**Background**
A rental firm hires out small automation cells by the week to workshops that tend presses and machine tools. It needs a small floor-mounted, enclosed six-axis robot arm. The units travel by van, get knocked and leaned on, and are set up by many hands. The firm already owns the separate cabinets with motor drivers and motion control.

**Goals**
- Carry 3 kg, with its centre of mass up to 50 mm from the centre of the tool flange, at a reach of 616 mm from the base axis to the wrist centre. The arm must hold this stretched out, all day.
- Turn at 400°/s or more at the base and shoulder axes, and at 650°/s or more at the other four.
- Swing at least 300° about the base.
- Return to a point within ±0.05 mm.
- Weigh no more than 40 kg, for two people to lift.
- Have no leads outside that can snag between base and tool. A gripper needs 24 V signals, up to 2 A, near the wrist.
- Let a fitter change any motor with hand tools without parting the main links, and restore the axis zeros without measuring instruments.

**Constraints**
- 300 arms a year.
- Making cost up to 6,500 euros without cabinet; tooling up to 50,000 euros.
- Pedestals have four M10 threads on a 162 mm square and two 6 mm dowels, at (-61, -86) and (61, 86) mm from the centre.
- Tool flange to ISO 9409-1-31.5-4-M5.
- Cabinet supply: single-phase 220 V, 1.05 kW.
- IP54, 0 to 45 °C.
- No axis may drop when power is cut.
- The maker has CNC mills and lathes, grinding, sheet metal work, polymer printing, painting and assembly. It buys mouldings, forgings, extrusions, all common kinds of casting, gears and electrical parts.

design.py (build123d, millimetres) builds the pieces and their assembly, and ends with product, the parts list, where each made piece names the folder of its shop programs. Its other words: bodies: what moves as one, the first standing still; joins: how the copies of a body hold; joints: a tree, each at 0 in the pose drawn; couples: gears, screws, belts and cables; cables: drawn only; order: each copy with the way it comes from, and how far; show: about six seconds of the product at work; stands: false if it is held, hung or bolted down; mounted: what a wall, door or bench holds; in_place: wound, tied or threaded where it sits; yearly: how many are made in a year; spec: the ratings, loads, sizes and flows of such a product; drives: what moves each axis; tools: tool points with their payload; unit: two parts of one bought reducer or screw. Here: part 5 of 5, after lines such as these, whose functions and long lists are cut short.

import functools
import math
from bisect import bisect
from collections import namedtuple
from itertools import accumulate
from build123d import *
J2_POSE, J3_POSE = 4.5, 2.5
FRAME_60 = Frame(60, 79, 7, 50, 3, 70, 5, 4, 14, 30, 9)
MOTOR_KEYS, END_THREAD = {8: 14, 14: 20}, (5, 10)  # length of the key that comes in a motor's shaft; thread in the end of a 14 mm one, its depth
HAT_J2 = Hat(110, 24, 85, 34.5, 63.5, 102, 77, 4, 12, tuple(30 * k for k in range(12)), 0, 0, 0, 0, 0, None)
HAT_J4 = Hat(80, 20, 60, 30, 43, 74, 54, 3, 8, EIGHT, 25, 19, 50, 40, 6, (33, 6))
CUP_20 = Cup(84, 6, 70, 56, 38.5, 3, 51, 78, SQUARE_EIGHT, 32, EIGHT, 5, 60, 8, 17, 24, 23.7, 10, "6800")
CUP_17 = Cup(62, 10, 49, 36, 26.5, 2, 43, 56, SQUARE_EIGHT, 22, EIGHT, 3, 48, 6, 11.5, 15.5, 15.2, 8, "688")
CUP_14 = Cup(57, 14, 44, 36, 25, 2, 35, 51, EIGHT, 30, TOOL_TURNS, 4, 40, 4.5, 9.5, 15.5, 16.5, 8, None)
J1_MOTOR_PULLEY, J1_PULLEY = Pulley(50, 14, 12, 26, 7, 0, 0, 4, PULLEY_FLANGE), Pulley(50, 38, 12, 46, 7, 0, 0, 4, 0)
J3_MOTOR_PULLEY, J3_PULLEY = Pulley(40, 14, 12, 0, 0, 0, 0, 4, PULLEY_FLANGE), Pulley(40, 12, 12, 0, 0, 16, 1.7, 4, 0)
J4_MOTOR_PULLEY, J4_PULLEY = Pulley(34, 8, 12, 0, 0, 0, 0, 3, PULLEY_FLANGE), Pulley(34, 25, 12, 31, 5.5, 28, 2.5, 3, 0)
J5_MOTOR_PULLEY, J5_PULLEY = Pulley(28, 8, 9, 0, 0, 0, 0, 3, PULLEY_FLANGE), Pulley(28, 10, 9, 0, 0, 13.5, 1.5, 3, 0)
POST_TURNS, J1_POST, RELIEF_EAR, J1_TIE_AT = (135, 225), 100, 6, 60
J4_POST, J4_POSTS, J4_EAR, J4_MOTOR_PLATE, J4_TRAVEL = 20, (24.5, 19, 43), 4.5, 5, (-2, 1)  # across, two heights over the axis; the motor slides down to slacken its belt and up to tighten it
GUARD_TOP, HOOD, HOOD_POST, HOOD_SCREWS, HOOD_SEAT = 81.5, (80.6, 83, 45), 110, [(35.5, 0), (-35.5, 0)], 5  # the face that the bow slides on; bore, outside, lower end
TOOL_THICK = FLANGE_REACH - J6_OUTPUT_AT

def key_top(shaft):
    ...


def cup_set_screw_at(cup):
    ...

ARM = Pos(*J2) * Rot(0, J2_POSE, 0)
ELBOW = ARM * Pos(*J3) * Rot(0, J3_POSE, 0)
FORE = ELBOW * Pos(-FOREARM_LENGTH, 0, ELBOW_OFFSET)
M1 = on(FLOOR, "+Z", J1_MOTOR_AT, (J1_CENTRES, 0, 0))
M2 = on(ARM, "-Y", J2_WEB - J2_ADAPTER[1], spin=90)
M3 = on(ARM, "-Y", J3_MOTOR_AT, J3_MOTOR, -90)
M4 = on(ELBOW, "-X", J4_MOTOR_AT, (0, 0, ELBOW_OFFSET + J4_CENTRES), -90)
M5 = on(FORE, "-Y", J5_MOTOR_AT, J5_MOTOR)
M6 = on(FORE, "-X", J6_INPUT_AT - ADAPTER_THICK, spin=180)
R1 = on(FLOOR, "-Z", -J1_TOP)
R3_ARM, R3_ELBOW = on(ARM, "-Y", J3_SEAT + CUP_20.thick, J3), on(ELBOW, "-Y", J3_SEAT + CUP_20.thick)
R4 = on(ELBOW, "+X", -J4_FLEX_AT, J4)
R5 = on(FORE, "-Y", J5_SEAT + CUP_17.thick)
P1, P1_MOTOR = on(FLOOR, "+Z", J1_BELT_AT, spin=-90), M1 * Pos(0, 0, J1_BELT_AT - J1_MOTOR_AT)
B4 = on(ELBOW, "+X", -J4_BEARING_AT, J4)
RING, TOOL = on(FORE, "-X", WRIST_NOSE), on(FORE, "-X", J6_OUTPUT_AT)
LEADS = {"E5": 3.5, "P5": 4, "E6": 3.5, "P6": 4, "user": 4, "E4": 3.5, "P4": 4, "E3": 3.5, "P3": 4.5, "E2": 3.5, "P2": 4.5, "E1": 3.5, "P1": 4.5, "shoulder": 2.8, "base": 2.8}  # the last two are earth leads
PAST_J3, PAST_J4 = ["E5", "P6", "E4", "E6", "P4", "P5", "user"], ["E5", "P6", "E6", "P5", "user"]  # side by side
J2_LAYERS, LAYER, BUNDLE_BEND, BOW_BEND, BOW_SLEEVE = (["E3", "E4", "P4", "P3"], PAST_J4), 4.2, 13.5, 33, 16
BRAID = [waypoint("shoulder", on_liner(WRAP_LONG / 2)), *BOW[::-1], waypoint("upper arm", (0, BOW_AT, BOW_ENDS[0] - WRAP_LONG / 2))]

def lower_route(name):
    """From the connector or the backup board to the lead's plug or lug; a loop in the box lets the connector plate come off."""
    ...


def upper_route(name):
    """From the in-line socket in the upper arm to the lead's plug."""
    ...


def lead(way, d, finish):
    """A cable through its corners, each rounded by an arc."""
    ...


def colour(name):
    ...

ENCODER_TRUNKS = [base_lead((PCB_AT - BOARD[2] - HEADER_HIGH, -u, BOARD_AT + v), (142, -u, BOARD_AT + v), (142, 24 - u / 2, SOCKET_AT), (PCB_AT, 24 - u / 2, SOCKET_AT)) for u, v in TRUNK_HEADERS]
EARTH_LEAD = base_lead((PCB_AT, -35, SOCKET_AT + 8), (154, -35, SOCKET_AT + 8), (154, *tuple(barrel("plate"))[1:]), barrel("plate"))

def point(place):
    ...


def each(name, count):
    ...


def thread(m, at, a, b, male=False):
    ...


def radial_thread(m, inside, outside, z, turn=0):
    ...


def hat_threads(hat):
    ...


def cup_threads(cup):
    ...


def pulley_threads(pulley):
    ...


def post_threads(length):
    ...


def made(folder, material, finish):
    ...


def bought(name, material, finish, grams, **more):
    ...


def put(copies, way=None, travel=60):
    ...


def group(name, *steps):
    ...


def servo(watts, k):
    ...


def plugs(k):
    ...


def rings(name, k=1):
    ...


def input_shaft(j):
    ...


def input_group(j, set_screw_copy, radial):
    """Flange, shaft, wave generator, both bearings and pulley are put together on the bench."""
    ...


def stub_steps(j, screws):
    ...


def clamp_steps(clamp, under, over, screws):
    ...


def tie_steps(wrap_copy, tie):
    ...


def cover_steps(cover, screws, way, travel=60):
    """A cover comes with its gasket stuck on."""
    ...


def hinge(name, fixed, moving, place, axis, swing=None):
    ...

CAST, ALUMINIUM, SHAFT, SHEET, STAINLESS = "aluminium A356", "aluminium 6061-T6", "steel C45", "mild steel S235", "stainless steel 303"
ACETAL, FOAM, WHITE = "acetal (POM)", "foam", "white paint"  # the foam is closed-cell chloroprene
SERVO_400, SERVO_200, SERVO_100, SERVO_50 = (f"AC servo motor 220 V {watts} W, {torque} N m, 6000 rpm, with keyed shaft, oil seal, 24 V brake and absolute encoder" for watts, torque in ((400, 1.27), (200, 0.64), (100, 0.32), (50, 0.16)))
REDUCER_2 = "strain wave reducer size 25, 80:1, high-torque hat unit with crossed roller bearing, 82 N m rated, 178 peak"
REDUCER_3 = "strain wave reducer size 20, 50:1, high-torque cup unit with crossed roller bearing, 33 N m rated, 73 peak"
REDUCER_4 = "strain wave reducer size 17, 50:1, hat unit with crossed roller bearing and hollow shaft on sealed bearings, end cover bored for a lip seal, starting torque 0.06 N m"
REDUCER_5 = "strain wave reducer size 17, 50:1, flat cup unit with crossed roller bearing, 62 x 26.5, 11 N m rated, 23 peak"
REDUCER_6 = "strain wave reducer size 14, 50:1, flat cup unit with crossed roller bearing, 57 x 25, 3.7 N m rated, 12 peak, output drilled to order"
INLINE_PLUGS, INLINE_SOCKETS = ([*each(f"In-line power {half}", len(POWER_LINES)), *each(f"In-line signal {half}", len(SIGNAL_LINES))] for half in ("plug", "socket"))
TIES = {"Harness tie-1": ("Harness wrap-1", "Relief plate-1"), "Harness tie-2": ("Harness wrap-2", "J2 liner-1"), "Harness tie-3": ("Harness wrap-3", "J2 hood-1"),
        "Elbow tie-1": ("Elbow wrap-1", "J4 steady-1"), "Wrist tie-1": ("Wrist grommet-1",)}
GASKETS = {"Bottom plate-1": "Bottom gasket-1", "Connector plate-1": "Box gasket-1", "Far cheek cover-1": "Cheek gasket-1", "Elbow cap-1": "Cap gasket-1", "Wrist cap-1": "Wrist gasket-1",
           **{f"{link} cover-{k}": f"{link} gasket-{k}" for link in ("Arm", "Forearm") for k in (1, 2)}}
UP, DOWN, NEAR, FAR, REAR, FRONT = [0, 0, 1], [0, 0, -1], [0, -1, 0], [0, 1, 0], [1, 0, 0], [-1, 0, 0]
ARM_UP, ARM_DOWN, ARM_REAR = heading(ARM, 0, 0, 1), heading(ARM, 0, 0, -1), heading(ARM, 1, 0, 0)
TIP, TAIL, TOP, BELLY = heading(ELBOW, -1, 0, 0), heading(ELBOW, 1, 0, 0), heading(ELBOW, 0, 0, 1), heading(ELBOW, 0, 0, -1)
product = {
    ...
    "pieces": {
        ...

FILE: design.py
        "Power plug": bought("keyed latching motor plug, 6 poles, 250 V 9 A", "PA6-GF30 V0", "orange plastic", 4),
        "Encoder plug": bought("keyed latching encoder plug, 7 poles, shielded", "PA6-GF30 V0", "green plastic", 4),
        "Motor plate 60": made("motor_plate_60", SHEET, "zinc steel"),
        "J1 motor screw": {"bought": "ISO4762 M5x12"},
        "J1 plate screw": {"bought": "ISO4762 M4x12"},
        "J1 pulley": bought("timing pulley HTD 3M, 50 teeth, bore 38", "aluminium 6061-T6", "aluminium", 32, threads=pulley_threads(J1_PULLEY)),
        "J1 pulley screw": {"bought": "ISO4026 M4x4"},
        "J1 motor pulley": bought("timing pulley HTD 3M, 50 teeth, bore 14 with keyway, flanged", "aluminium 6061-T6", "aluminium", 62, threads=pulley_threads(J1_MOTOR_PULLEY)),
        "Set screw M4x4": {"bought": "ISO4026 M4x4"},
        "J1 belt": bought("toothed belt HTD 258-3M-9, glass cord", "rubber CR", "black rubber", 6),

        "Relief post": bought("hexagon spacer M4 x 100, male and female", "free-cutting steel 11SMnPb30", "zinc steel", 33, threads=post_threads(J1_POST)),
        "Relief plate": made("relief_plate", "stainless steel 304", "steel"),
        "Harness wrap": bought("self-fusing silicone tape, 12 wide, 150 long", "silicone", "black rubber", 0.5),
        "Harness tie": bought("cable tie 4.8 x 160, heat-stabilised, 220 N", "PA6", "black plastic", 0.7),
        "Relief screw": {"bought": "ISO4762 M4x8"},
        "Shoulder": made("shoulder", CAST, WHITE),
        "Near cheek cover": made("near_cheek_cover", CAST, WHITE),
        "Far cheek cover": made("far_cheek_cover", CAST, WHITE),
        "Cheek gasket": made("cheek_gasket", FOAM, "light grey rubber"),
        "Near cheek cover screw": {"bought": "ISO4762 M5x20"},
        "Far cheek cover screw": {"bought": "ISO4762 M4x12", "finish": "blackened steel"},
        "J2 flexspline": bought(REDUCER_2, "alloy steel 42CrMo4", "steel", 800),
        "J2 circular spline": bought(REDUCER_2, "ductile iron", "steel", 560, threads=hat_threads(HAT_J2)),
        "J2 wave generator": bought(REDUCER_2, "bearing steel 100Cr6", "steel", 200),
        "J2 cam screw": {"bought": "ISO4762 M5x12"},
        "J2 ring screw": {"bought": "ISO4762 M4x30"},
        "J2 stub": made("j2_stub", SHAFT, "blackened steel"),
        "J2 wave washer": bought("wave washer 90.3 x 97.5 x 0.4, 3 high when free", "spring steel", "blackened steel", 3.3, flexible=True),
        "J2 support bearing inner ring": bought("deep groove ball bearing 6818-2RS C3, 90 x 115 x 13", "bearing steel 100Cr6", "steel", 110),
        "J2 support bearing outer ring": bought("deep groove ball bearing 6818-2RS C3, 90 x 115 x 13", "bearing steel 100Cr6", "steel", 170),
        "J2 stub screw": {"bought": "ISO7380 M4x12"},
        "J2 adapter": made("j2_adapter", ALUMINIUM, "aluminium"),
        "J2 O-ring": {"bought": "ORING 61x1.5", "material": "rubber NBR"},
        "J2 spline screw": {"bought": "ISO4762 M4x14"},
        "J2 adapter screw": {"bought": "ISO4762 M4x16"},
        "Motor 400 W stator": bought(SERVO_400, "steel", "black paint", 790),
        "Motor 400 W brake": bought(SERVO_400, "steel", "black paint", 300),
        "Motor 400 W encoder": bought(SERVO_400, "PBT-GF30", "black plastic", 90),
        "Motor 400 W rotor": bought(SERVO_400, "steel", "steel", 300, threads=[thread(END_THREAD[0], (0, 0), FRAME_60.shaft_long, FRAME_60.shaft_long - END_THREAD[1])]),
        "J2 motor screw": {"bought": "ISO4762 M5x14"},
        "J2 post": bought("hexagon spacer M4 x 110, male and female", "free-cutting steel 11SMnPb30", "zinc steel", 37, threads=post_threads(HOOD_POST)),
        "J2 hood": made("j2_hood", "PA12", "white plastic"),
        "J2 liner": made("j2_liner", "PA12", "white plastic"),
        "Liner screw": {"bought": "ISO7380 M4x10"},
        "Hood screw": {"bought": "ISO7380 M4x12"},
        "Upper arm": made("upper_arm", CAST, WHITE),
        "Arm cover": made("arm_cover", CAST, WHITE),
        "Arm gasket": made("arm_gasket", FOAM, "light grey rubber"),
        "Arm cover screw": {"bought": "ISO4762 M3x20", "finish": "blackened steel"},
        "Blanking screw": bought("button head screw ISO 7380 M4 x 6", "stainless steel 304", "steel", 1, threads=[thread(4, (0, 0), 0, -6, True)]),
        "Mastering plug": {"bought": "ISO4026 M5x5"},
        "J3 circular spline": bought(REDUCER_3, "ductile iron", "steel", 490),
        "J3 flexspline": bought(REDUCER_3, "alloy steel 42CrMo4", "steel", 280, threads=cup_threads(CUP_20)),
        "J3 wave generator": bought(REDUCER_3, "bearing steel 100Cr6", "steel", 130),
        "Set screw M3x4": {"bought": "ISO4026 M3x4"},
        "J3 input flange": made("j3_input_flange", ALUMINIUM, "aluminium"),
        "J3 input shaft": made("j3_input_shaft", SHAFT, "steel"),
        "J3 input bearing inner ring": {"bought": "BEARING 6001"},
        "J3 input bearing outer ring": {"bought": "BEARING 6001"},
        "J3 inner bearing inner ring": {"bought": "BEARING 6800"},
        "J3 inner bearing outer ring": {"bought": "BEARING 6800"},
        "J3 end washer": bought("washer 4.3 x 12 x 1", "steel C45", "zinc steel", 0.8),
        "J3 end screw": {"bought": "ISO4762 M4x8"},
        "J3 cam key": bought("parallel key DIN 6885 A 3 x 3 x 12", "steel C45", "steel", 0.8),
        "J3 pulley key": bought("parallel key DIN 6885 A 4 x 4 x 10", "steel C45", "steel", 1.1),
        "J3 circlip": bought("circlip DIN 472 28 x 1.2", "spring steel", "blackened steel", 1.8, flexible=True),
        "J3 O-ring": {"bought": "ORING 57x1.5", "material": "rubber NBR"},
        "J3 reducer screw": {"bought": "ISO4762 M3x16"},
        "J3 output screw": {"bought": "ISO4762 M5x16"},
        "J3 seal": bought("rotary shaft seal 70 x 78 x 5, NBR", "rubber NBR", "black rubber", 6.0),
        "J3 stub": made("j3_stub", SHAFT, "blackened steel"),
        "J3 wave washer": bought("wave washer 45.3 x 48.7 x 0.4, 2 high when free", "spring steel", "blackened steel", 0.8, flexible=True),
        "J3 support bearing inner ring": bought("deep groove ball bearing 6809-2RS C3, 45 x 58 x 7", "bearing steel 100Cr6", "steel", 15),
        "J3 support bearing outer ring": bought("deep groove ball bearing 6809-2RS C3, 45 x 58 x 7", "bearing steel 100Cr6", "steel", 25),
        "J3 stub screw": {"bought": "ISO4762 M3x10"},
        "J3 motor screw": {"bought": "ISO4762 M5x12"},
        "J3 plate screw": {"bought": "ISO4762 M4x12"},
        "J3 pulley": bought("timing pulley HTD 3M, 40 teeth, bore 12 with keyway", "aluminium 6061-T6", "aluminium", 32, threads=pulley_threads(J3_PULLEY)),
        "Set screw M4x8": {"bought": "ISO4026 M4x8"},
        "J3 motor pulley": bought("timing pulley HTD 3M, 40 teeth, bore 14 with keyway, flanged", "aluminium 6061-T6", "aluminium", 30, threads=pulley_threads(J3_MOTOR_PULLEY)),
        "J3 belt": bought("toothed belt HTD 372-3M-9, glass cord", "rubber CR", "black rubber", 8),
        "Cable clamp": made("cable_clamp", "stainless steel 304", "steel"),
        "Clamp pad": bought("self-adhesive foam pad 28 x 10 x 1.5", "foam", "black rubber", 0.1),
        "Clamp screw": {"bought": "ISO4762 M3x6"},
        "Plug rack": made("plug_rack", "PA12", "white plastic"),
        "Rack screw": {"bought": "ISO4762 M3x8"},
        "In-line power socket": bought("keyed latching in-line socket, 6 poles, 250 V 9 A", "PA6-GF30 V0", "orange plastic", 3),
        "In-line power plug": bought("keyed latching in-line plug, 6 poles, 250 V 9 A", "PA6-GF30 V0", "orange plastic", 2),
        "In-line signal socket": bought("keyed latching in-line socket, 8 poles, shielded, 30 V 2 A", "PA6-GF30 V0", "green plastic", 3),
        "In-line signal plug": bought("keyed latching in-line plug, 8 poles, shielded, 30 V 2 A", "PA6-GF30 V0", "green plastic", 2),
        "Elbow": made("elbow", CAST, WHITE),
        "Elbow cap": made("elbow_cap", CAST, WHITE),
        "Cap gasket": made("cap_gasket", FOAM, "light grey rubber"),
        "Cap screw": {"bought": "ISO4762 M4x30"},
        "Test plug": {"bought": "ISO4026 M4x4"},
        "J4 seal": bought("rotary shaft seal 80 x 86 x 4, NBR, a slim size made to order", "rubber NBR", "black rubber", 4.0),
        "J4 flexspline": bought(REDUCER_4, "alloy steel 42CrMo4", "steel", 420),
        "J4 circular spline": bought(REDUCER_4, "ductile iron", "steel", 317, threads=hat_threads(HAT_J4)),
        "J4 wave generator": bought(REDUCER_4, "bearing steel 100Cr6", "steel", 140),
        "J4 input seal": bought("rotary shaft seal 25 x 33 x 6, FKM, for 8 m/s", "rubber FKM", "black rubber", 3.5),
        "J4 ring screw": {"bought": "ISO4762 M3x25"},
        "J4 spline screw": {"bought": "ISO4762 M3x16"},
        "J4 sleeve": made("j4_sleeve", "PA12", "white plastic"),
        "J4 sleeve screw": {"bought": "ISO10642 M3x8"},
        "Drive tube": made("drive_tube", SHAFT, "steel"),
        "Set screw M3x3": {"bought": "ISO4026 M3x3"},
        "J4 plate": made("j4_plate", ALUMINIUM, "aluminium"),
        "J4 tube bearing inner ring": {"bought": "BEARING 6805"},
        "J4 tube bearing outer ring": {"bought": "BEARING 6805"},
        "J4 plate screw": {"bought": "ISO4762 M4x16"},
        "J4 post": bought("hexagon spacer M4 x 20, male and female", "free-cutting steel 11SMnPb30", "zinc steel", 6.5, threads=post_threads(J4_POST)),
        "J4 motor plate": made("j4_motor_plate", SHEET, "zinc steel"),
        "J4 tension screw": {"bought": "ISO4762 M4x12"},
        "J4 steady": made("j4_steady", "PA12", "white plastic"),
        "Steady screw": {"bought": "ISO4762 M4x35"},
        "Elbow wrap": bought("self-fusing silicone tape, 12 wide, 120 long", "silicone", "black rubber", 0.4),
        "Elbow tie": bought("cable tie 4.8 x 120, heat-stabilised, 220 N", "PA6", "black plastic", 0.6),
        "Motor 100 W stator": bought(SERVO_100, "steel", "black paint", 260),
        "Motor 100 W brake": bought(SERVO_100, "steel", "black paint", 150),
        "Motor 100 W encoder": bought(SERVO_100, "PBT-GF30", "black plastic", 45),
        "Motor 100 W rotor": bought(SERVO_100, "steel", "steel", 85),
        "J4 motor screw": {"bought": "ISO4762 M4x10"},
        "J4 pulley screw": {"bought": "ISO4026 M3x3"},
        "J4 pulley": bought("timing pulley HTD 3M, 34 teeth, bore 25", "aluminium 6061-T6", "aluminium", 15, threads=pulley_threads(J4_PULLEY)),
        "J4 motor pulley": bought("timing pulley HTD 3M, 34 teeth, bore 8 with keyway, flanged", "aluminium 6061-T6", "aluminium", 23, threads=pulley_threads(J4_MOTOR_PULLEY)),
        "Set screw M3x8": {"bought": "ISO4026 M3x8"},
        "J4 belt": bought("toothed belt HTD 174-3M-9, glass cord", "rubber CR", "black rubber", 4),
        "Forearm": made("forearm", CAST, WHITE),
        "Forearm cover": made("forearm_cover", CAST, WHITE),
        "Forearm gasket": made("forearm_gasket", FOAM, "light grey rubber"),
        "Forearm cover screw": {"bought": "ISO4762 M3x16", "finish": "blackened steel"},
        "Forearm lip screw": {"bought": "ISO10642 M3x10"},
        "User socket": bought("M12 panel socket, 8 poles, 30 V 2 A, with cap", "brass C360", "light grey plastic", 16, threads=[thread(12, (0, 0), 0, -9, True)]),
        "J5 circular spline": bought(REDUCER_5, "ductile iron", "steel", 200),
        "J5 flexspline": bought(REDUCER_5, "alloy steel 42CrMo4", "steel", 110, threads=cup_threads(CUP_17)),
        "J5 wave generator": bought(REDUCER_5, "bearing steel 100Cr6", "steel", 65),
        "J5 input flange": made("j5_input_flange", ALUMINIUM, "aluminium"),
        "J5 input shaft": made("j5_input_shaft", SHAFT, "steel"),
        "J5 input bearing inner ring": {"bought": "BEARING 6900"},
        "J5 input bearing outer ring": {"bought": "BEARING 6900"},
        "J5 inner bearing inner ring": {"bought": "BEARING 688"},
        "J5 inner bearing outer ring": {"bought": "BEARING 688"},
        "J5 end washer": bought("washer 3.2 x 10 x 1", "steel C45", "zinc steel", 0.6),
        "J5 end screw": {"bought": "ISO4762 M3x6"},
        "J5 cam key": bought("parallel key DIN 6885 A 2 x 2 x 8", "steel C45", "steel", 0.25),
        "J5 pulley key": bought("parallel key DIN 6885 A 3 x 3 x 8", "steel C45", "steel", 0.5),
        "J5 circlip": bought("circlip DIN 472 22 x 1", "spring steel", "blackened steel", 1.1, flexible=True),
        "J5 O-ring": {"bought": "ORING 46x1", "material": "rubber NBR"},
        "J5 reducer screw": {"bought": "ISO4762 M3x20"},
        "J5 output screw": {"bought": "ISO4762 M3x10"},
        "J5 sleeve": made("j5_sleeve", ALUMINIUM, "aluminium"),
        "Wrist grommet": bought("slit rubber grommet with tie collar, bores 3 and 3.4, for a hole of 13 in a 2 mm wall", "rubber NBR", "black rubber", 1.5),
        "Wrist tie": bought("cable tie 2.5 x 100, heat-stabilised, 80 N", "PA6", "black plastic", 0.2),
        "J5 stub": made("j5_stub", SHAFT, "blackened steel"),
        "J5 wave washer": bought("wave washer 30.3 x 33.3 x 0.4, 1.9 high when free", "spring steel", "blackened steel", 0.5, flexible=True),
        "J5 support bearing inner ring": bought("deep groove ball bearing 6806-2RS C3, 30 x 42 x 7", "bearing steel 100Cr6", "steel", 10),
        "J5 support bearing outer ring": bought("deep groove ball bearing 6806-2RS C3, 30 x 42 x 7", "bearing steel 100Cr6", "steel", 16),
        "J5 stub screw": {"bought": "ISO4762 M3x10"},
        "Motor plate 40": made("motor_plate_40", SHEET, "zinc steel"),
        "J5 motor screw": {"bought": "ISO4762 M4x10"},
        "J5 plate screw": {"bought": "ISO4762 M4x12"},
        "J5 pulley": bought("timing pulley HTD 3M, 28 teeth, bore 10 with keyway", "aluminium 6061-T6", "aluminium", 12, threads=pulley_threads(J5_PULLEY)),
        "Set screw M3x6": {"bought": "ISO4026 M3x6"},
        "J5 motor pulley": bought("timing pulley HTD 3M, 28 teeth, bore 8 with keyway, flanged", "aluminium 6061-T6", "aluminium", 12, threads=pulley_threads(J5_MOTOR_PULLEY)),
        "J5 belt": bought("toothed belt HTD 327-3M-6, glass cord", "rubber CR", "black rubber", 5),
        "Wrist": made("wrist", CAST, WHITE),
        "Wrist cap": made("wrist_cap", "aluminium 5052-H32", WHITE),
        "Wrist gasket": made("wrist_gasket", FOAM, "light grey rubber"),
        "Wrist cap screw": {"bought": "ISO4762 M2.5x8"},
        "Motor 50 W stator": bought(SERVO_50, "steel", "black paint", 180),
        "Motor 50 W brake": bought(SERVO_50, "steel", "black paint", 145),
        "Motor 50 W encoder": bought(SERVO_50, "PBT-GF30", "black plastic", 45),
        "Motor 50 W rotor": bought(SERVO_50, "steel", "steel", 60),
        "J6 motor screw": {"bought": "ISO4762 M4x10"},
        "J6 adapter": made("j6_adapter", ALUMINIUM, "aluminium"),
        "Wrist O-ring": {"bought": "ORING 38x1", "material": "rubber NBR"},
        "Wrist reducer circular spline": bought(REDUCER_6, "ductile iron", "steel", 215),
        "Wrist reducer flexspline": bought(REDUCER_6, "alloy steel 42CrMo4", "steel", 80, threads=cup_threads(CUP_14)),
        "Wrist reducer wave generator": bought(REDUCER_6, "bearing steel 100Cr6", "steel", 45, threads=[radial_thread(3, 2 * key_top(CUP_14.shaft) + 0.4, CUP_14.shaft + 11, cup_set_screw_at(CUP_14))]),
        "J6 reducer screw": {"bought": "ISO4762 M3x25"},
        "Flange ring": made("flange_ring", STAINLESS, "steel"),
        "Ring screw": {"bought": "ISO4762 M2.5x25", "finish": "blackened steel"},
        "Ring proud screw": {"bought": "ISO4762 M2.5x25"},
        "Tool flange": made("tool_flange", STAINLESS, "steel"),
        "Tool flange screw": {"bought": "ISO4762 M4x10", "finish": "blackened steel"},
        "Tool flange dowel": {"bought": "ISO2338 4x8"},
    },
    "bodies": {
        "base": [
            "Base-1", "Bottom plate-1", "Bottom gasket-1", *each("Bottom screw", 7), "Connector plate-1", "Box gasket-1", *each("Connector plate screw", 6), "Main connector-1",
            *each("Connector screw", 4), *each("Earth washer", 2), *each("Earth lug", 2), "Plate earth screw-1", "Earth screw-1", *each("Standoff", 4), "Backup board-1",
            *each("Board screw", 4), *each("Encoder header", 6), *each("Trunk header", 2), "J1 buffer-1", "J1 seal-1", "J1 input seal-1", "J1 circular spline-1", *each("J1 spline screw", 12),
            *servo(200, 1)[:3], *plugs(1), "Motor plate 60-1", *each("J1 motor screw", 4), *each("J1 plate screw", 4), "J1 belt-1", *each("Relief post", 2), "Relief plate-1",
            *each("Relief screw", 2), "Harness wrap-1", "Harness tie-1"],
        "shoulder": [
            "J1 flexspline-1", *each("J1 ring screw", 12), "J1 sleeve-1", *each("J1 sleeve screw", 2), "Shoulder-1", "Near cheek cover-1", "Far cheek cover-1", "Cheek gasket-1", "Earth washer-3", "Earth lug-3",
            "Earth screw-2", *each("Near cheek cover screw", 3), *each("Far cheek cover screw", 4), "J2 flexspline-1", *each("J2 ring screw", 12), "J2 stub-1", "J2 wave washer-1",
            "J2 support bearing inner ring-1", *each("J2 stub screw", 6), "Mastering plug-1", "J2 liner-1", *each("Liner screw", 2), "Harness wrap-2", "Harness tie-2"],
        "J1 input": ["J1 wave generator-1", "J1 pulley-1", *each("J1 pulley screw", 2)],
        "J1 rotor": ["Motor 200 W rotor-1", "J1 motor pulley-1", "Set screw M4x4-1"],
        "upper arm": [
            "J2 circular spline-1", "J2 support bearing outer ring-1", "J2 adapter-1", "J2 O-ring-1", *each("J2 spline screw", 12), *each("J2 adapter screw", 4), *servo(400, 1)[:3],
            *plugs(2), *each("J2 motor screw", 4), *each("J2 post", 2), "J2 hood-1", "Harness wrap-3", "Harness tie-3", *each("Hood screw", 2), "Upper arm-1",
            *each("Arm cover", 2), *each("Arm gasket", 2), *each("Arm cover screw", 8), "Blanking screw-1", "Test plug-1", "Mastering plug-2", "J3 circular spline-1", "J3 input flange-1",
            "J3 input bearing outer ring-1", "J3 circlip-1", "J3 O-ring-1", *each("J3 reducer screw", 8), "J3 stub-1", "J3 wave washer-1", "J3 support bearing inner ring-1",
            *each("J3 stub screw", 4), *servo(400, 2)[:3], *plugs(3), "Motor plate 60-2", *each("J3 motor screw", 4), *each("J3 plate screw", 4), "J3 belt-1", "Cable clamp-1",
            *each("Clamp pad", 2), *each("Clamp screw", 2), "Plug rack-1", *each("Rack screw", 2), *INLINE_SOCKETS, *INLINE_PLUGS],
        "J2 rotor": ["J2 wave generator-1", "J2 cam screw-1", "Motor 400 W rotor-1"],
        "elbow": [
            "J3 flexspline-1", "J3 inner bearing outer ring-1", *each("J3 output screw", 8), "J3 seal-1", "J3 support bearing outer ring-1", "Elbow-1", "Elbow cap-1", "Cap gasket-1",
            *each("Cap screw", 4), "Blanking screw-2", "Test plug-2", "J4 seal-1", "J4 input seal-1", "J4 circular spline-1", *each("J4 spline screw", 8), "J4 plate-1", "J4 tube bearing outer ring-1",
            *each("J4 plate screw", 4), *each("J4 post", 4), "J4 motor plate-1", *each("J4 tension screw", 4), "J4 steady-1", *each("Steady screw", 2),
            "Elbow wrap-1", "Elbow tie-1", *servo(100, 1)[:3], *plugs(4), *each("J4 motor screw", 2), "J4 belt-1"],
        "J3 input": [*input_shaft(3), "J3 pulley-1", "Set screw M4x8-1"],
        "J3 rotor": ["Motor 400 W rotor-2", "J3 motor pulley-1", "Set screw M4x8-2"],
        "forearm": [
            "Cable clamp-2", *each("Clamp pad", 4)[2:], *each("Clamp screw", 4)[2:], "J4 flexspline-1", *each("J4 ring screw", 8), "J4 sleeve-1", *each("J4 sleeve screw", 2), "Forearm-1", *each("Forearm cover", 2),
            *each("Forearm gasket", 2), *each("Forearm cover screw", 4), *each("Forearm lip screw", 4), "User socket-1", "J5 circular spline-1", "J5 input flange-1",
            "J5 input bearing outer ring-1", "J5 circlip-1", "J5 O-ring-1", *each("J5 reducer screw", 8), "J5 stub-1", "J5 wave washer-1", "J5 support bearing inner ring-1",
            *each("J5 stub screw", 4), *servo(100, 2)[:3], *plugs(5), "Motor plate 40-1", *each("J5 motor screw", 2), *each("J5 plate screw", 4), "J5 belt-1"],
        "J4 input": ["J4 wave generator-1", "Drive tube-1", *each("Set screw M3x3", 2), "J4 tube bearing inner ring-1", "J4 pulley-1", *each("J4 pulley screw", 2)],
        "J4 rotor": ["Motor 100 W rotor-1", "J4 motor pulley-1", "Set screw M3x8-1"],
        "wrist": [
            "J5 flexspline-1", "J5 inner bearing outer ring-1", *each("J5 output screw", 8), "J5 support bearing outer ring-1", "J5 sleeve-1", "Wrist grommet-1", "Wrist tie-1", "Wrist-1", "Wrist cap-1",
            "Wrist gasket-1", *each("Wrist cap screw", 4), *servo(50, 1)[:3], *plugs(6), *each("J6 motor screw", 2), "J6 adapter-1", "Wrist O-ring-1", "Wrist reducer circular spline-1",
            *each("J6 reducer screw", 8), "Flange ring-1", *each("Ring screw", 8), *each("Ring proud screw", 4)],
        "J5 input": [*input_shaft(5), "J5 pulley-1", "Set screw M3x4-1"],
        "J5 rotor": ["Motor 100 W rotor-2", "J5 motor pulley-1", "Set screw M3x6-1"],
        "J6 rotor": ["Motor 50 W rotor-1", "Wrist reducer wave generator-1", "Set screw M3x4-2"],
        "flange": ["Wrist reducer flexspline-1", "Tool flange-1", *each("Tool flange screw", 4), "Tool flange dowel-1"],
    },
    "joins": [
        ["J1 seal-1", "Base-1", "press"], ["J3 seal-1", "Elbow-1", "press"], ["J4 seal-1", "Elbow-1", "press"], *[[f"J{j} input seal-1", f"J{j} circular spline-1", "press"] for j in (1, 4)],
        *[[name, "Connector plate-1", "press"] for name in each("Standoff", 4)], ["Tool flange dowel-1", "Tool flange-1", "press"],
        *[[name, "Backup board-1", "solder"] for name in [*each("Encoder header", 6), *each("Trunk header", 2)]],
        # The plugs latch in their sockets
        *[[name, f"Motor {watts} W brake-{copy}", "press"] for k, (watts, copy) in enumerate(((200, 1), (400, 1), (400, 2), (100, 1), (100, 2), (50, 1))) for name in plugs(k + 1)],
        *[[plug_copy, socket, "press"] for plug_copy, socket in zip(INLINE_PLUGS, INLINE_SOCKETS)],
        *[[socket, "Plug rack-1", "snap"] for socket in INLINE_SOCKETS],
        *[[tie, held, "tie"] for tie, pieces in TIES.items() for held in pieces],
        # The support bearings are pressed in with retaining compound, which keeps them from creeping when the castings are hot.
        *[[f"J{j} support bearing outer ring-1", link, "press"] for j, link in ((2, "Upper arm-1"), (3, "Elbow-1"), (5, "Wrist-1"))],
        *[[f"J{j} input bearing inner ring-1", f"J{j} input shaft-1", "press"] for j in (3, 5)], ["J4 tube bearing inner ring-1", "Drive tube-1", "press"], ["J5 sleeve-1", "Wrist-1", "press"], ["Wrist grommet-1", "J5 sleeve-1", "press"],
        *[[pad, under, "glue"] for pad, under in zip(each("Clamp pad", 4), ("Upper arm-1", "Cable clamp-1", "Forearm-1", "Cable clamp-2"))],
        *[[foam, cover, "glue"] for cover, foam in GASKETS.items()],
    ],
    "joints": [
        hinge("J1", "base", "shoulder", R1, UP, [-170, 170]),
        hinge("J2", "shoulder", "upper arm", ARM, FAR, [-120 - J2_POSE, 80 - J2_POSE]),
        hinge("J3", "upper arm", "elbow", ELBOW, FAR, [-75 - J3_POSE, 75 - J3_POSE]),
        hinge("J4", "elbow", "forearm", R4, TIP, [-120, 120]),
        hinge("J5", "forearm", "wrist", FORE, FAR, [-120, 120]),
        hinge("J6", "wrist", "flange", TOOL, TIP, [-360, 360]),
        hinge("J1 input", "base", "J1 input", P1, UP), hinge("J1 rotor", "base", "J1 rotor", M1, UP),
        hinge("J2 rotor", "upper arm", "J2 rotor", M2, FAR),
        hinge("J3 input", "upper arm", "J3 input", R3_ARM, FAR), hinge("J3 rotor", "upper arm", "J3 rotor", M3, FAR),
        hinge("J4 input", "elbow", "J4 input", B4, TIP), hinge("J4 rotor", "elbow", "J4 rotor", M4, TIP),
        hinge("J5 input", "forearm", "J5 input", R5, FAR), hinge("J5 rotor", "forearm", "J5 rotor", M5, FAR),
        hinge("J6 rotor", "wrist", "J6 rotor", M6, TIP),
    ],
    "couples": [
        {"follows": "J1 input", "drive": "J1", "ratio": -80, "between": ["J1 wave generator-1", "J1 flexspline-1"], "unit": True},
        {"follows": "J2 rotor", "drive": "J2", "ratio": 80, "between": ["J2 wave generator-1", "J2 flexspline-1"], "unit": True},
        {"follows": "J3 input", "drive": "J3", "ratio": -50, "between": ["J3 wave generator-1", "J3 flexspline-1"], "unit": True},
        {"follows": "J4 input", "drive": "J4", "ratio": -50, "between": ["J4 wave generator-1", "J4 flexspline-1"], "unit": True},
        {"follows": "J5 input", "drive": "J5", "ratio": -50, "between": ["J5 wave generator-1", "J5 flexspline-1"], "unit": True},
        {"follows": "J6 rotor", "drive": "J6", "ratio": -50, "between": ["Wrist reducer wave generator-1", "Wrist reducer flexspline-1"], "unit": True},
        *[{"follows": f"J{j} rotor", "drive": f"J{j} input", "between": [f"J{j} motor pulley-1", f"J{j} pulley-1"], "belt": f"J{j} belt-1"} for j in (1, 3, 4, 5)],
    ],
    # Motor torque x ratio x efficiency (0.72; 0.65 in the flat units), capped by what the reducer bears.
    # J1 and J4 first lose the unit's starting torque and the drag of the input's lip seal, and then that of the seam's seal; 0.8 is what mesh and belt pass on:
    #   J1 (0.64 - 0.1 - 0.1) x 80 x 0.8 - 1 = 27 N m, J4 (0.32 - 0.06 - 0.045) x 50 x 0.8 - 0.5 = 8 N m: 53 and 50% in all, as in fully sealed hollow units. No weight loads J1, and J4 needs 4.5.
    # Stretched out with 3 kg, J2 needs 70 N m and J3 28, each 1.5 more with the load 50 mm off the flange; the J3 motor gives 46, of which its reducer bears 33.
    "drives": [
        {"joint": "J1", "by": ["Motor 200 W stator-1", "Motor 200 W rotor-1"], "rated": 27, "peak": 81, "speed": 450, "brake": True},
        {"joint": "J2", "by": ["Motor 400 W stator-1", "Motor 400 W rotor-1"], "rated": 73, "peak": 178, "speed": 450, "brake": True},
        {"joint": "J3", "by": ["Motor 400 W stator-2", "Motor 400 W rotor-2"], "rated": 33, "peak": 73, "speed": 720, "brake": True},
        {"joint": "J4", "by": ["Motor 100 W stator-1", "Motor 100 W rotor-1"], "rated": 8, "peak": 24, "speed": 720, "brake": True},
        {"joint": "J5", "by": ["Motor 100 W stator-2", "Motor 100 W rotor-2"], "rated": 10, "peak": 23, "speed": 720, "brake": True},
        {"joint": "J6", "by": ["Motor 50 W stator-1", "Motor 50 W rotor-1"], "rated": 3.7, "peak": 12, "speed": 720, "brake": True},
    ],
    "tools": [{"on": "Tool flange-1", "at": point(TOOL * Pos(0, 0, TOOL_THICK)), "payload_kg": 3}],
    # Supply: the cabinet (single-phase 220 V, 1.05 kW) holds the six drivers, and everything comes in by the main connector (250 V, 10 A a pole).
    #   Motor rails, 3 x 220 V from drivers 1 to 6, rated / peak: J1 1.5 / 4.5 A, J2 2.5 / 7.5 A, J3 limited to 1.8 / 4 A, by leads P1 to P3 (4 x 0.5 + 2 x 0.2 mm2);
    #   J4 and J5 1.1 / 3.3 A, J6 0.9 / 2.7 A by leads P4 to P6 (4 x 0.3 + 2 x 0.14 mm2). The fourth core earths each motor, and through bare bolted faces its link; each driver guards its motor against overload.
    #   Brake rail, 24 V 1.8 A: one brake output of each driver (0.3 A), by the pair in the same P lead.
    #   Encoder rail, 5 V 0.6 A, and six RS-485 pairs: by two screened trunk cables, each with supply, return and three pairs, to the backup board, then by leads E1 to E6, which also carry the 3.6 V backup rail of its two cells.
    #   Screens: those of the trunk cables and of E1 to E6 end on the last pole of their headers; the board's earth plane joins them, by four standoffs, to the earthed connector plate.
    #   User lines, 24 V 2 A: from the cabinet's inputs and outputs, by the user lead to the socket on the forearm.
    #   The stop buttons of pendant and cabinet open two contactors in the cabinet, which cuts the motor rails and the brake rail.
    #   Three earth leads of 1.5 mm2 bond connector plate, base and shoulder, each by a lug and a serrated washer on a screw of its own.
    #   P4 to P6, E4 to E6 and the user lead part at in-line connectors under the far arm cover. Unplugged there and at the J3 motor, the lower harness is drawn back through the J2 stub,
    #   which frees the J2 motor; the upper one is drawn back through the J3 stub, which frees the J4 belt. Leads go through the J4 sleeve before their plugs' housings are fitted.
    "cables": [
        *[lead(lower_route(name), d, colour(name)) for name, d in LEADS.items()], *[lead(upper_route(name), LEADS[name], colour(name)) for name in PAST_J3],
        lead(BRAID, BOW_SLEEVE, "black fabric"),  # the braided polyamide sleeve of the J2 bow
        *[lead(way, 5, "green rubber") for way in ENCODER_TRUNKS], lead(EARTH_LEAD, 2.8, "yellow rubber"),
    ],
    # Socket head screws are class 12.9, the others 10.9; all are set with medium thread locker, which also seals those in through holes. All ball bearings are sealed on both sides.
    # The faces that close a grease room without an O-ring are joined with anaerobic flange sealant: the J2 circular spline on the arm's hub, and the J2 and J6 motors on their adapters.
    "order": [
        # J1
        put("Base-1"), put("J1 seal-1", UP), put("J1 buffer-1", UP),
        group("shoulder", put("Shoulder-1"), put("J1 sleeve-1", DOWN, 100), put(each("J1 sleeve screw", 2), DOWN, 100), put(["J1 flexspline-1", "J1 circular spline-1", "J1 wave generator-1"], DOWN, 100),
              put("J1 input seal-1", DOWN), put(each("J1 ring screw", 12), DOWN)),
        put("@shoulder", UP, 110), put(each("J1 spline screw", 12), DOWN, 180), put("Earth washer-2", DOWN, 180), put("Earth lug-2", DOWN, 180), put("Earth screw-1", DOWN, 180),
        group("J1 pulley", put("J1 pulley-1"), put("J1 pulley screw-1", NEAR, 10), put("J1 pulley screw-2", REAR, 10)), put("@J1 pulley", DOWN, 160),
        group("J1 motor", put(servo(200, 1)), put("Motor plate 60-1", UP), put(each("J1 motor screw", 4), DOWN, 110), put("J1 motor pulley-1", UP), put("Set screw M4x4-1", REAR, 25)),
        {"put": ["@J1 motor"], "path": [[-1, 0, 0], [0, 0, -25], [-26, 0, 0], [0, 0, -130]]},
        {"put": ["J1 belt-1"], "in_place": "wound"}, put(each("J1 plate screw", 4), DOWN, 140), {"put": plugs(1), "path": [[0, 0, -8], [130, 0, 0]]},
        put(each("Relief post", 2), DOWN, 170), put("Relief plate-1", DOWN, 130), put(each("Relief screw", 2), DOWN, 130),
        # J2
        group("upper arm", put("Upper arm-1"), put(rings("J2 support bearing"), FAR)), put("@upper arm", UP, 170),
        put(["J2 flexspline-1", "J2 circular spline-1"], NEAR), put(each("J2 ring screw", 12), NEAR), put(each("J2 spline screw", 12), FAR, 170), *stub_steps(2, 6), put("Blanking screw-1", NEAR),
        group("J2 motor", put(servo(400, 1)), put("J2 adapter-1", NEAR), put(each("J2 motor screw", 4), FAR, 130), put("J2 O-ring-1", NEAR), put("J2 wave generator-1", NEAR), put("J2 cam screw-1", NEAR),
              put(each("J2 post", 2), FAR, 130)),
        put("@J2 motor", FAR, 190), put(each("J2 adapter screw", 4), FAR, 170), put(plugs(2), FAR),
        put("Near cheek cover-1", NEAR), put(each("Near cheek cover screw", 3), FAR, 200), put("Earth washer-3", FAR, 200), put("Earth lug-3", FAR, 200), put("Earth screw-2", FAR, 200),
        # J3
        group("elbow", put("Elbow-1"), put("J3 seal-1", NEAR), put("J4 seal-1", TIP), put(rings("J3 support bearing"), FAR), put("Blanking screw-2", NEAR), put("Test plug-2", NEAR)),
        put("@elbow", ARM_UP, 120), put(["J3 circular spline-1", "J3 flexspline-1"], NEAR), put(each("J3 output screw", 8), FAR, 130), *stub_steps(3, 4), put("Test plug-1", NEAR),
        input_group(3, "Set screw M4x8-1", ARM_REAR), put("@J3 input", NEAR), put(each("J3 reducer screw", 8), NEAR),
        group("J3 motor", put(servo(400, 2)), put("Motor plate 60-2", NEAR), put(each("J3 motor screw", 4), FAR, 130), put("J3 motor pulley-1", NEAR), put("Set screw M4x8-2", ARM_DOWN, 25)),
        put("@J3 motor", NEAR, 150), {"put": ["J3 belt-1"], "in_place": "wound"}, put(each("J3 plate screw", 4), NEAR), put(plugs(3), FAR, 90),
        # J4
        group("forearm", put("Forearm-1"), put("User socket-1", TOP), put("J4 sleeve-1", TAIL), put(each("J4 sleeve screw", 2), TAIL, 180),
              put(["J4 flexspline-1", "J4 circular spline-1", "J4 wave generator-1"], TAIL, 180), put("J4 input seal-1", TAIL, 140), put(each("J4 ring screw", 8), TAIL),
              group("drive tube", put("Drive tube-1"), put(rings("J4 tube bearing"), TAIL), put("J4 pulley-1", TAIL), put("J4 pulley screw-1", TOP, 10), put("J4 pulley screw-2", FAR, 10)),
              put("@drive tube", TAIL, 140), put("Set screw M3x3-1", FAR, 10), put("Set screw M3x3-2", TOP, 10)),
        put("@forearm", TIP, 180), put(each("J4 spline screw", 8), TAIL, 200),
        group("J4 plate", put("J4 plate-1"), put(each("J4 post", 4), TAIL)), put("@J4 plate", TAIL, 120), put(each("J4 plate screw", 4), TAIL, 120),
        group("J4 motor", put(servo(100, 1)), put("J4 motor plate-1", TIP), put(each("J4 motor screw", 2), TAIL, 110), put("J4 motor pulley-1", TIP), put("Set screw M3x8-1", BELLY, 20)),
        put("@J4 motor", TAIL, 110), {"put": ["J4 belt-1"], "in_place": "wound"}, put(each("J4 tension screw", 4), TAIL, 110),
        put("J4 steady-1", TAIL, 110), put(each("Steady screw", 2), TAIL, 110), put(plugs(4), TAIL),
        # J5
        group("wrist", put("Wrist-1"), put(rings("J5 support bearing"), FAR)), put("@wrist", TIP, 110),
        put(["J5 circular spline-1", "J5 flexspline-1"], NEAR), put(each("J5 output screw", 8), FAR, 110),
        group("J5 sleeve", put("J5 sleeve-1"), put("Wrist grommet-1", FAR, 12)), put("@J5 sleeve", FAR), *stub_steps(5, 4),
        input_group(5, "Set screw M3x4-1", TAIL), put("@J5 input", NEAR), put(each("J5 reducer screw", 8), NEAR),
        group("J5 motor", put(servo(100, 2)), put("Motor plate 40-1", NEAR), put(each("J5 motor screw", 2), FAR, 110), put("J5 motor pulley-1", NEAR), put("Set screw M3x6-1", TAIL, 20)),
        put("@J5 motor", NEAR, 130), {"put": ["J5 belt-1"], "in_place": "wound"}, put(each("J5 plate screw", 4), NEAR), put(plugs(5), FAR),
        # J6
        group("J6 drive", put(servo(50, 1)), put("J6 adapter-1", TIP), put(each("J6 motor screw", 2), TAIL, 100), put("Wrist O-ring-1", TIP), put("Wrist reducer wave generator-1", TIP), put("Set screw M3x4-2", FAR, 10),
              put(["Wrist reducer circular spline-1", "Wrist reducer flexspline-1"], TIP), put("Flange ring-1", TIP), put(each("J6 reducer screw", 8), TAIL, 120), put(plugs(6), TAIL)),
        put("@J6 drive", TIP, 110), put(each("Ring screw", 8), TIP), put(each("Ring proud screw", 4), TIP),
        group("tool flange", put("Tool flange-1"), put("Tool flange dowel-1", TAIL)), put("@tool flange", TIP), put(each("Tool flange screw", 4), TIP),
        *cover_steps("Wrist cap-1", each("Wrist cap screw", 4), TAIL, 20),
        # harness, connector plate and covers
        put("J2 liner-1", FAR), put(each("Liner screw", 2), FAR), put("J2 hood-1", FAR), put(each("Hood screw", 2), FAR),
        *[step for k in (1, 2, 3) for step in tie_steps(f"Harness wrap-{k}", f"Harness tie-{k}")], *tie_steps("Elbow wrap-1", "Elbow tie-1"), {"put": ["Wrist tie-1"], "in_place": "tied"},
        put("Plug rack-1", FAR), put(each("Rack screw", 2), FAR), put(INLINE_SOCKETS, FAR), put(INLINE_PLUGS, ARM_DOWN, 15),
        *clamp_steps("Cable clamp-1", *each("Clamp pad", 2), each("Clamp screw", 2)), *clamp_steps("Cable clamp-2", *each("Clamp pad", 4)[2:], each("Clamp screw", 4)[2:]),
        group("board", put("Backup board-1"), put([*each("Encoder header", 6), *each("Trunk header", 2)], FRONT)),
        group("panel", put("Connector plate-1"), put("Box gasket-1", FRONT), put(each("Standoff", 4), REAR), put("Earth washer-1", FRONT), put("Earth lug-1", FRONT), put("Plate earth screw-1", FRONT),
              put("Main connector-1", REAR), put(each("Connector screw", 4), REAR), put("@board", FRONT), put(each("Board screw", 4), FRONT)),
        put("@panel", REAR), put(each("Connector plate screw", 6), REAR),
        put(each("Mastering plug", 2), FAR),  # once the axes are pinned and their zeros stored
        *cover_steps("Bottom plate-1", each("Bottom screw", 7), DOWN), *cover_steps("Far cheek cover-1", each("Far cheek cover screw", 4), FAR),
        *cover_steps("Arm cover-1", each("Arm cover screw", 4), NEAR), *cover_steps("Arm cover-2", each("Arm cover screw", 8)[4:], FAR), *cover_steps("Elbow cap-1", each("Cap screw", 4), TAIL),
        *cover_steps("Forearm cover-1", each("Forearm cover screw", 2), NEAR), *cover_steps("Forearm cover-2", each("Forearm cover screw", 4)[2:], FAR), put(each("Forearm lip screw", 4), TAIL, 20),
    ],
    "show": [
        {"move": {"J1": -45, "J2": -50, "J3": -5, "J5": -42}, "seconds": 1.2},
        {"move": {"J2": -20, "J3": 10, "J5": -85, "J6": 90}, "seconds": 0.8},
        {"move": {"J1": 130, "J4": 90, "J5": 40, "J6": 270}, "seconds": 1.6},
        {"move": {"J2": -55, "J3": -15, "J4": 0, "J5": -27, "J6": -90}, "seconds": 1.1},
        {"move": {"J1": 0, "J2": 0, "J3": 0, "J5": 0, "J6": 0}, "seconds": 1.4},
    ],
    "stands": False,
    "mounted": ["Base-1"],
    "spec": {"grams": 35000, "volts": 220, "watts": 1050, "ip": 54, "mates": [["Tool flange-1", "PCD 31.5"], ["Base-1", "holes 162"]], "loads": [{"on": "Tool flange-1", "newtons": 30, "way": DOWN}]},
}
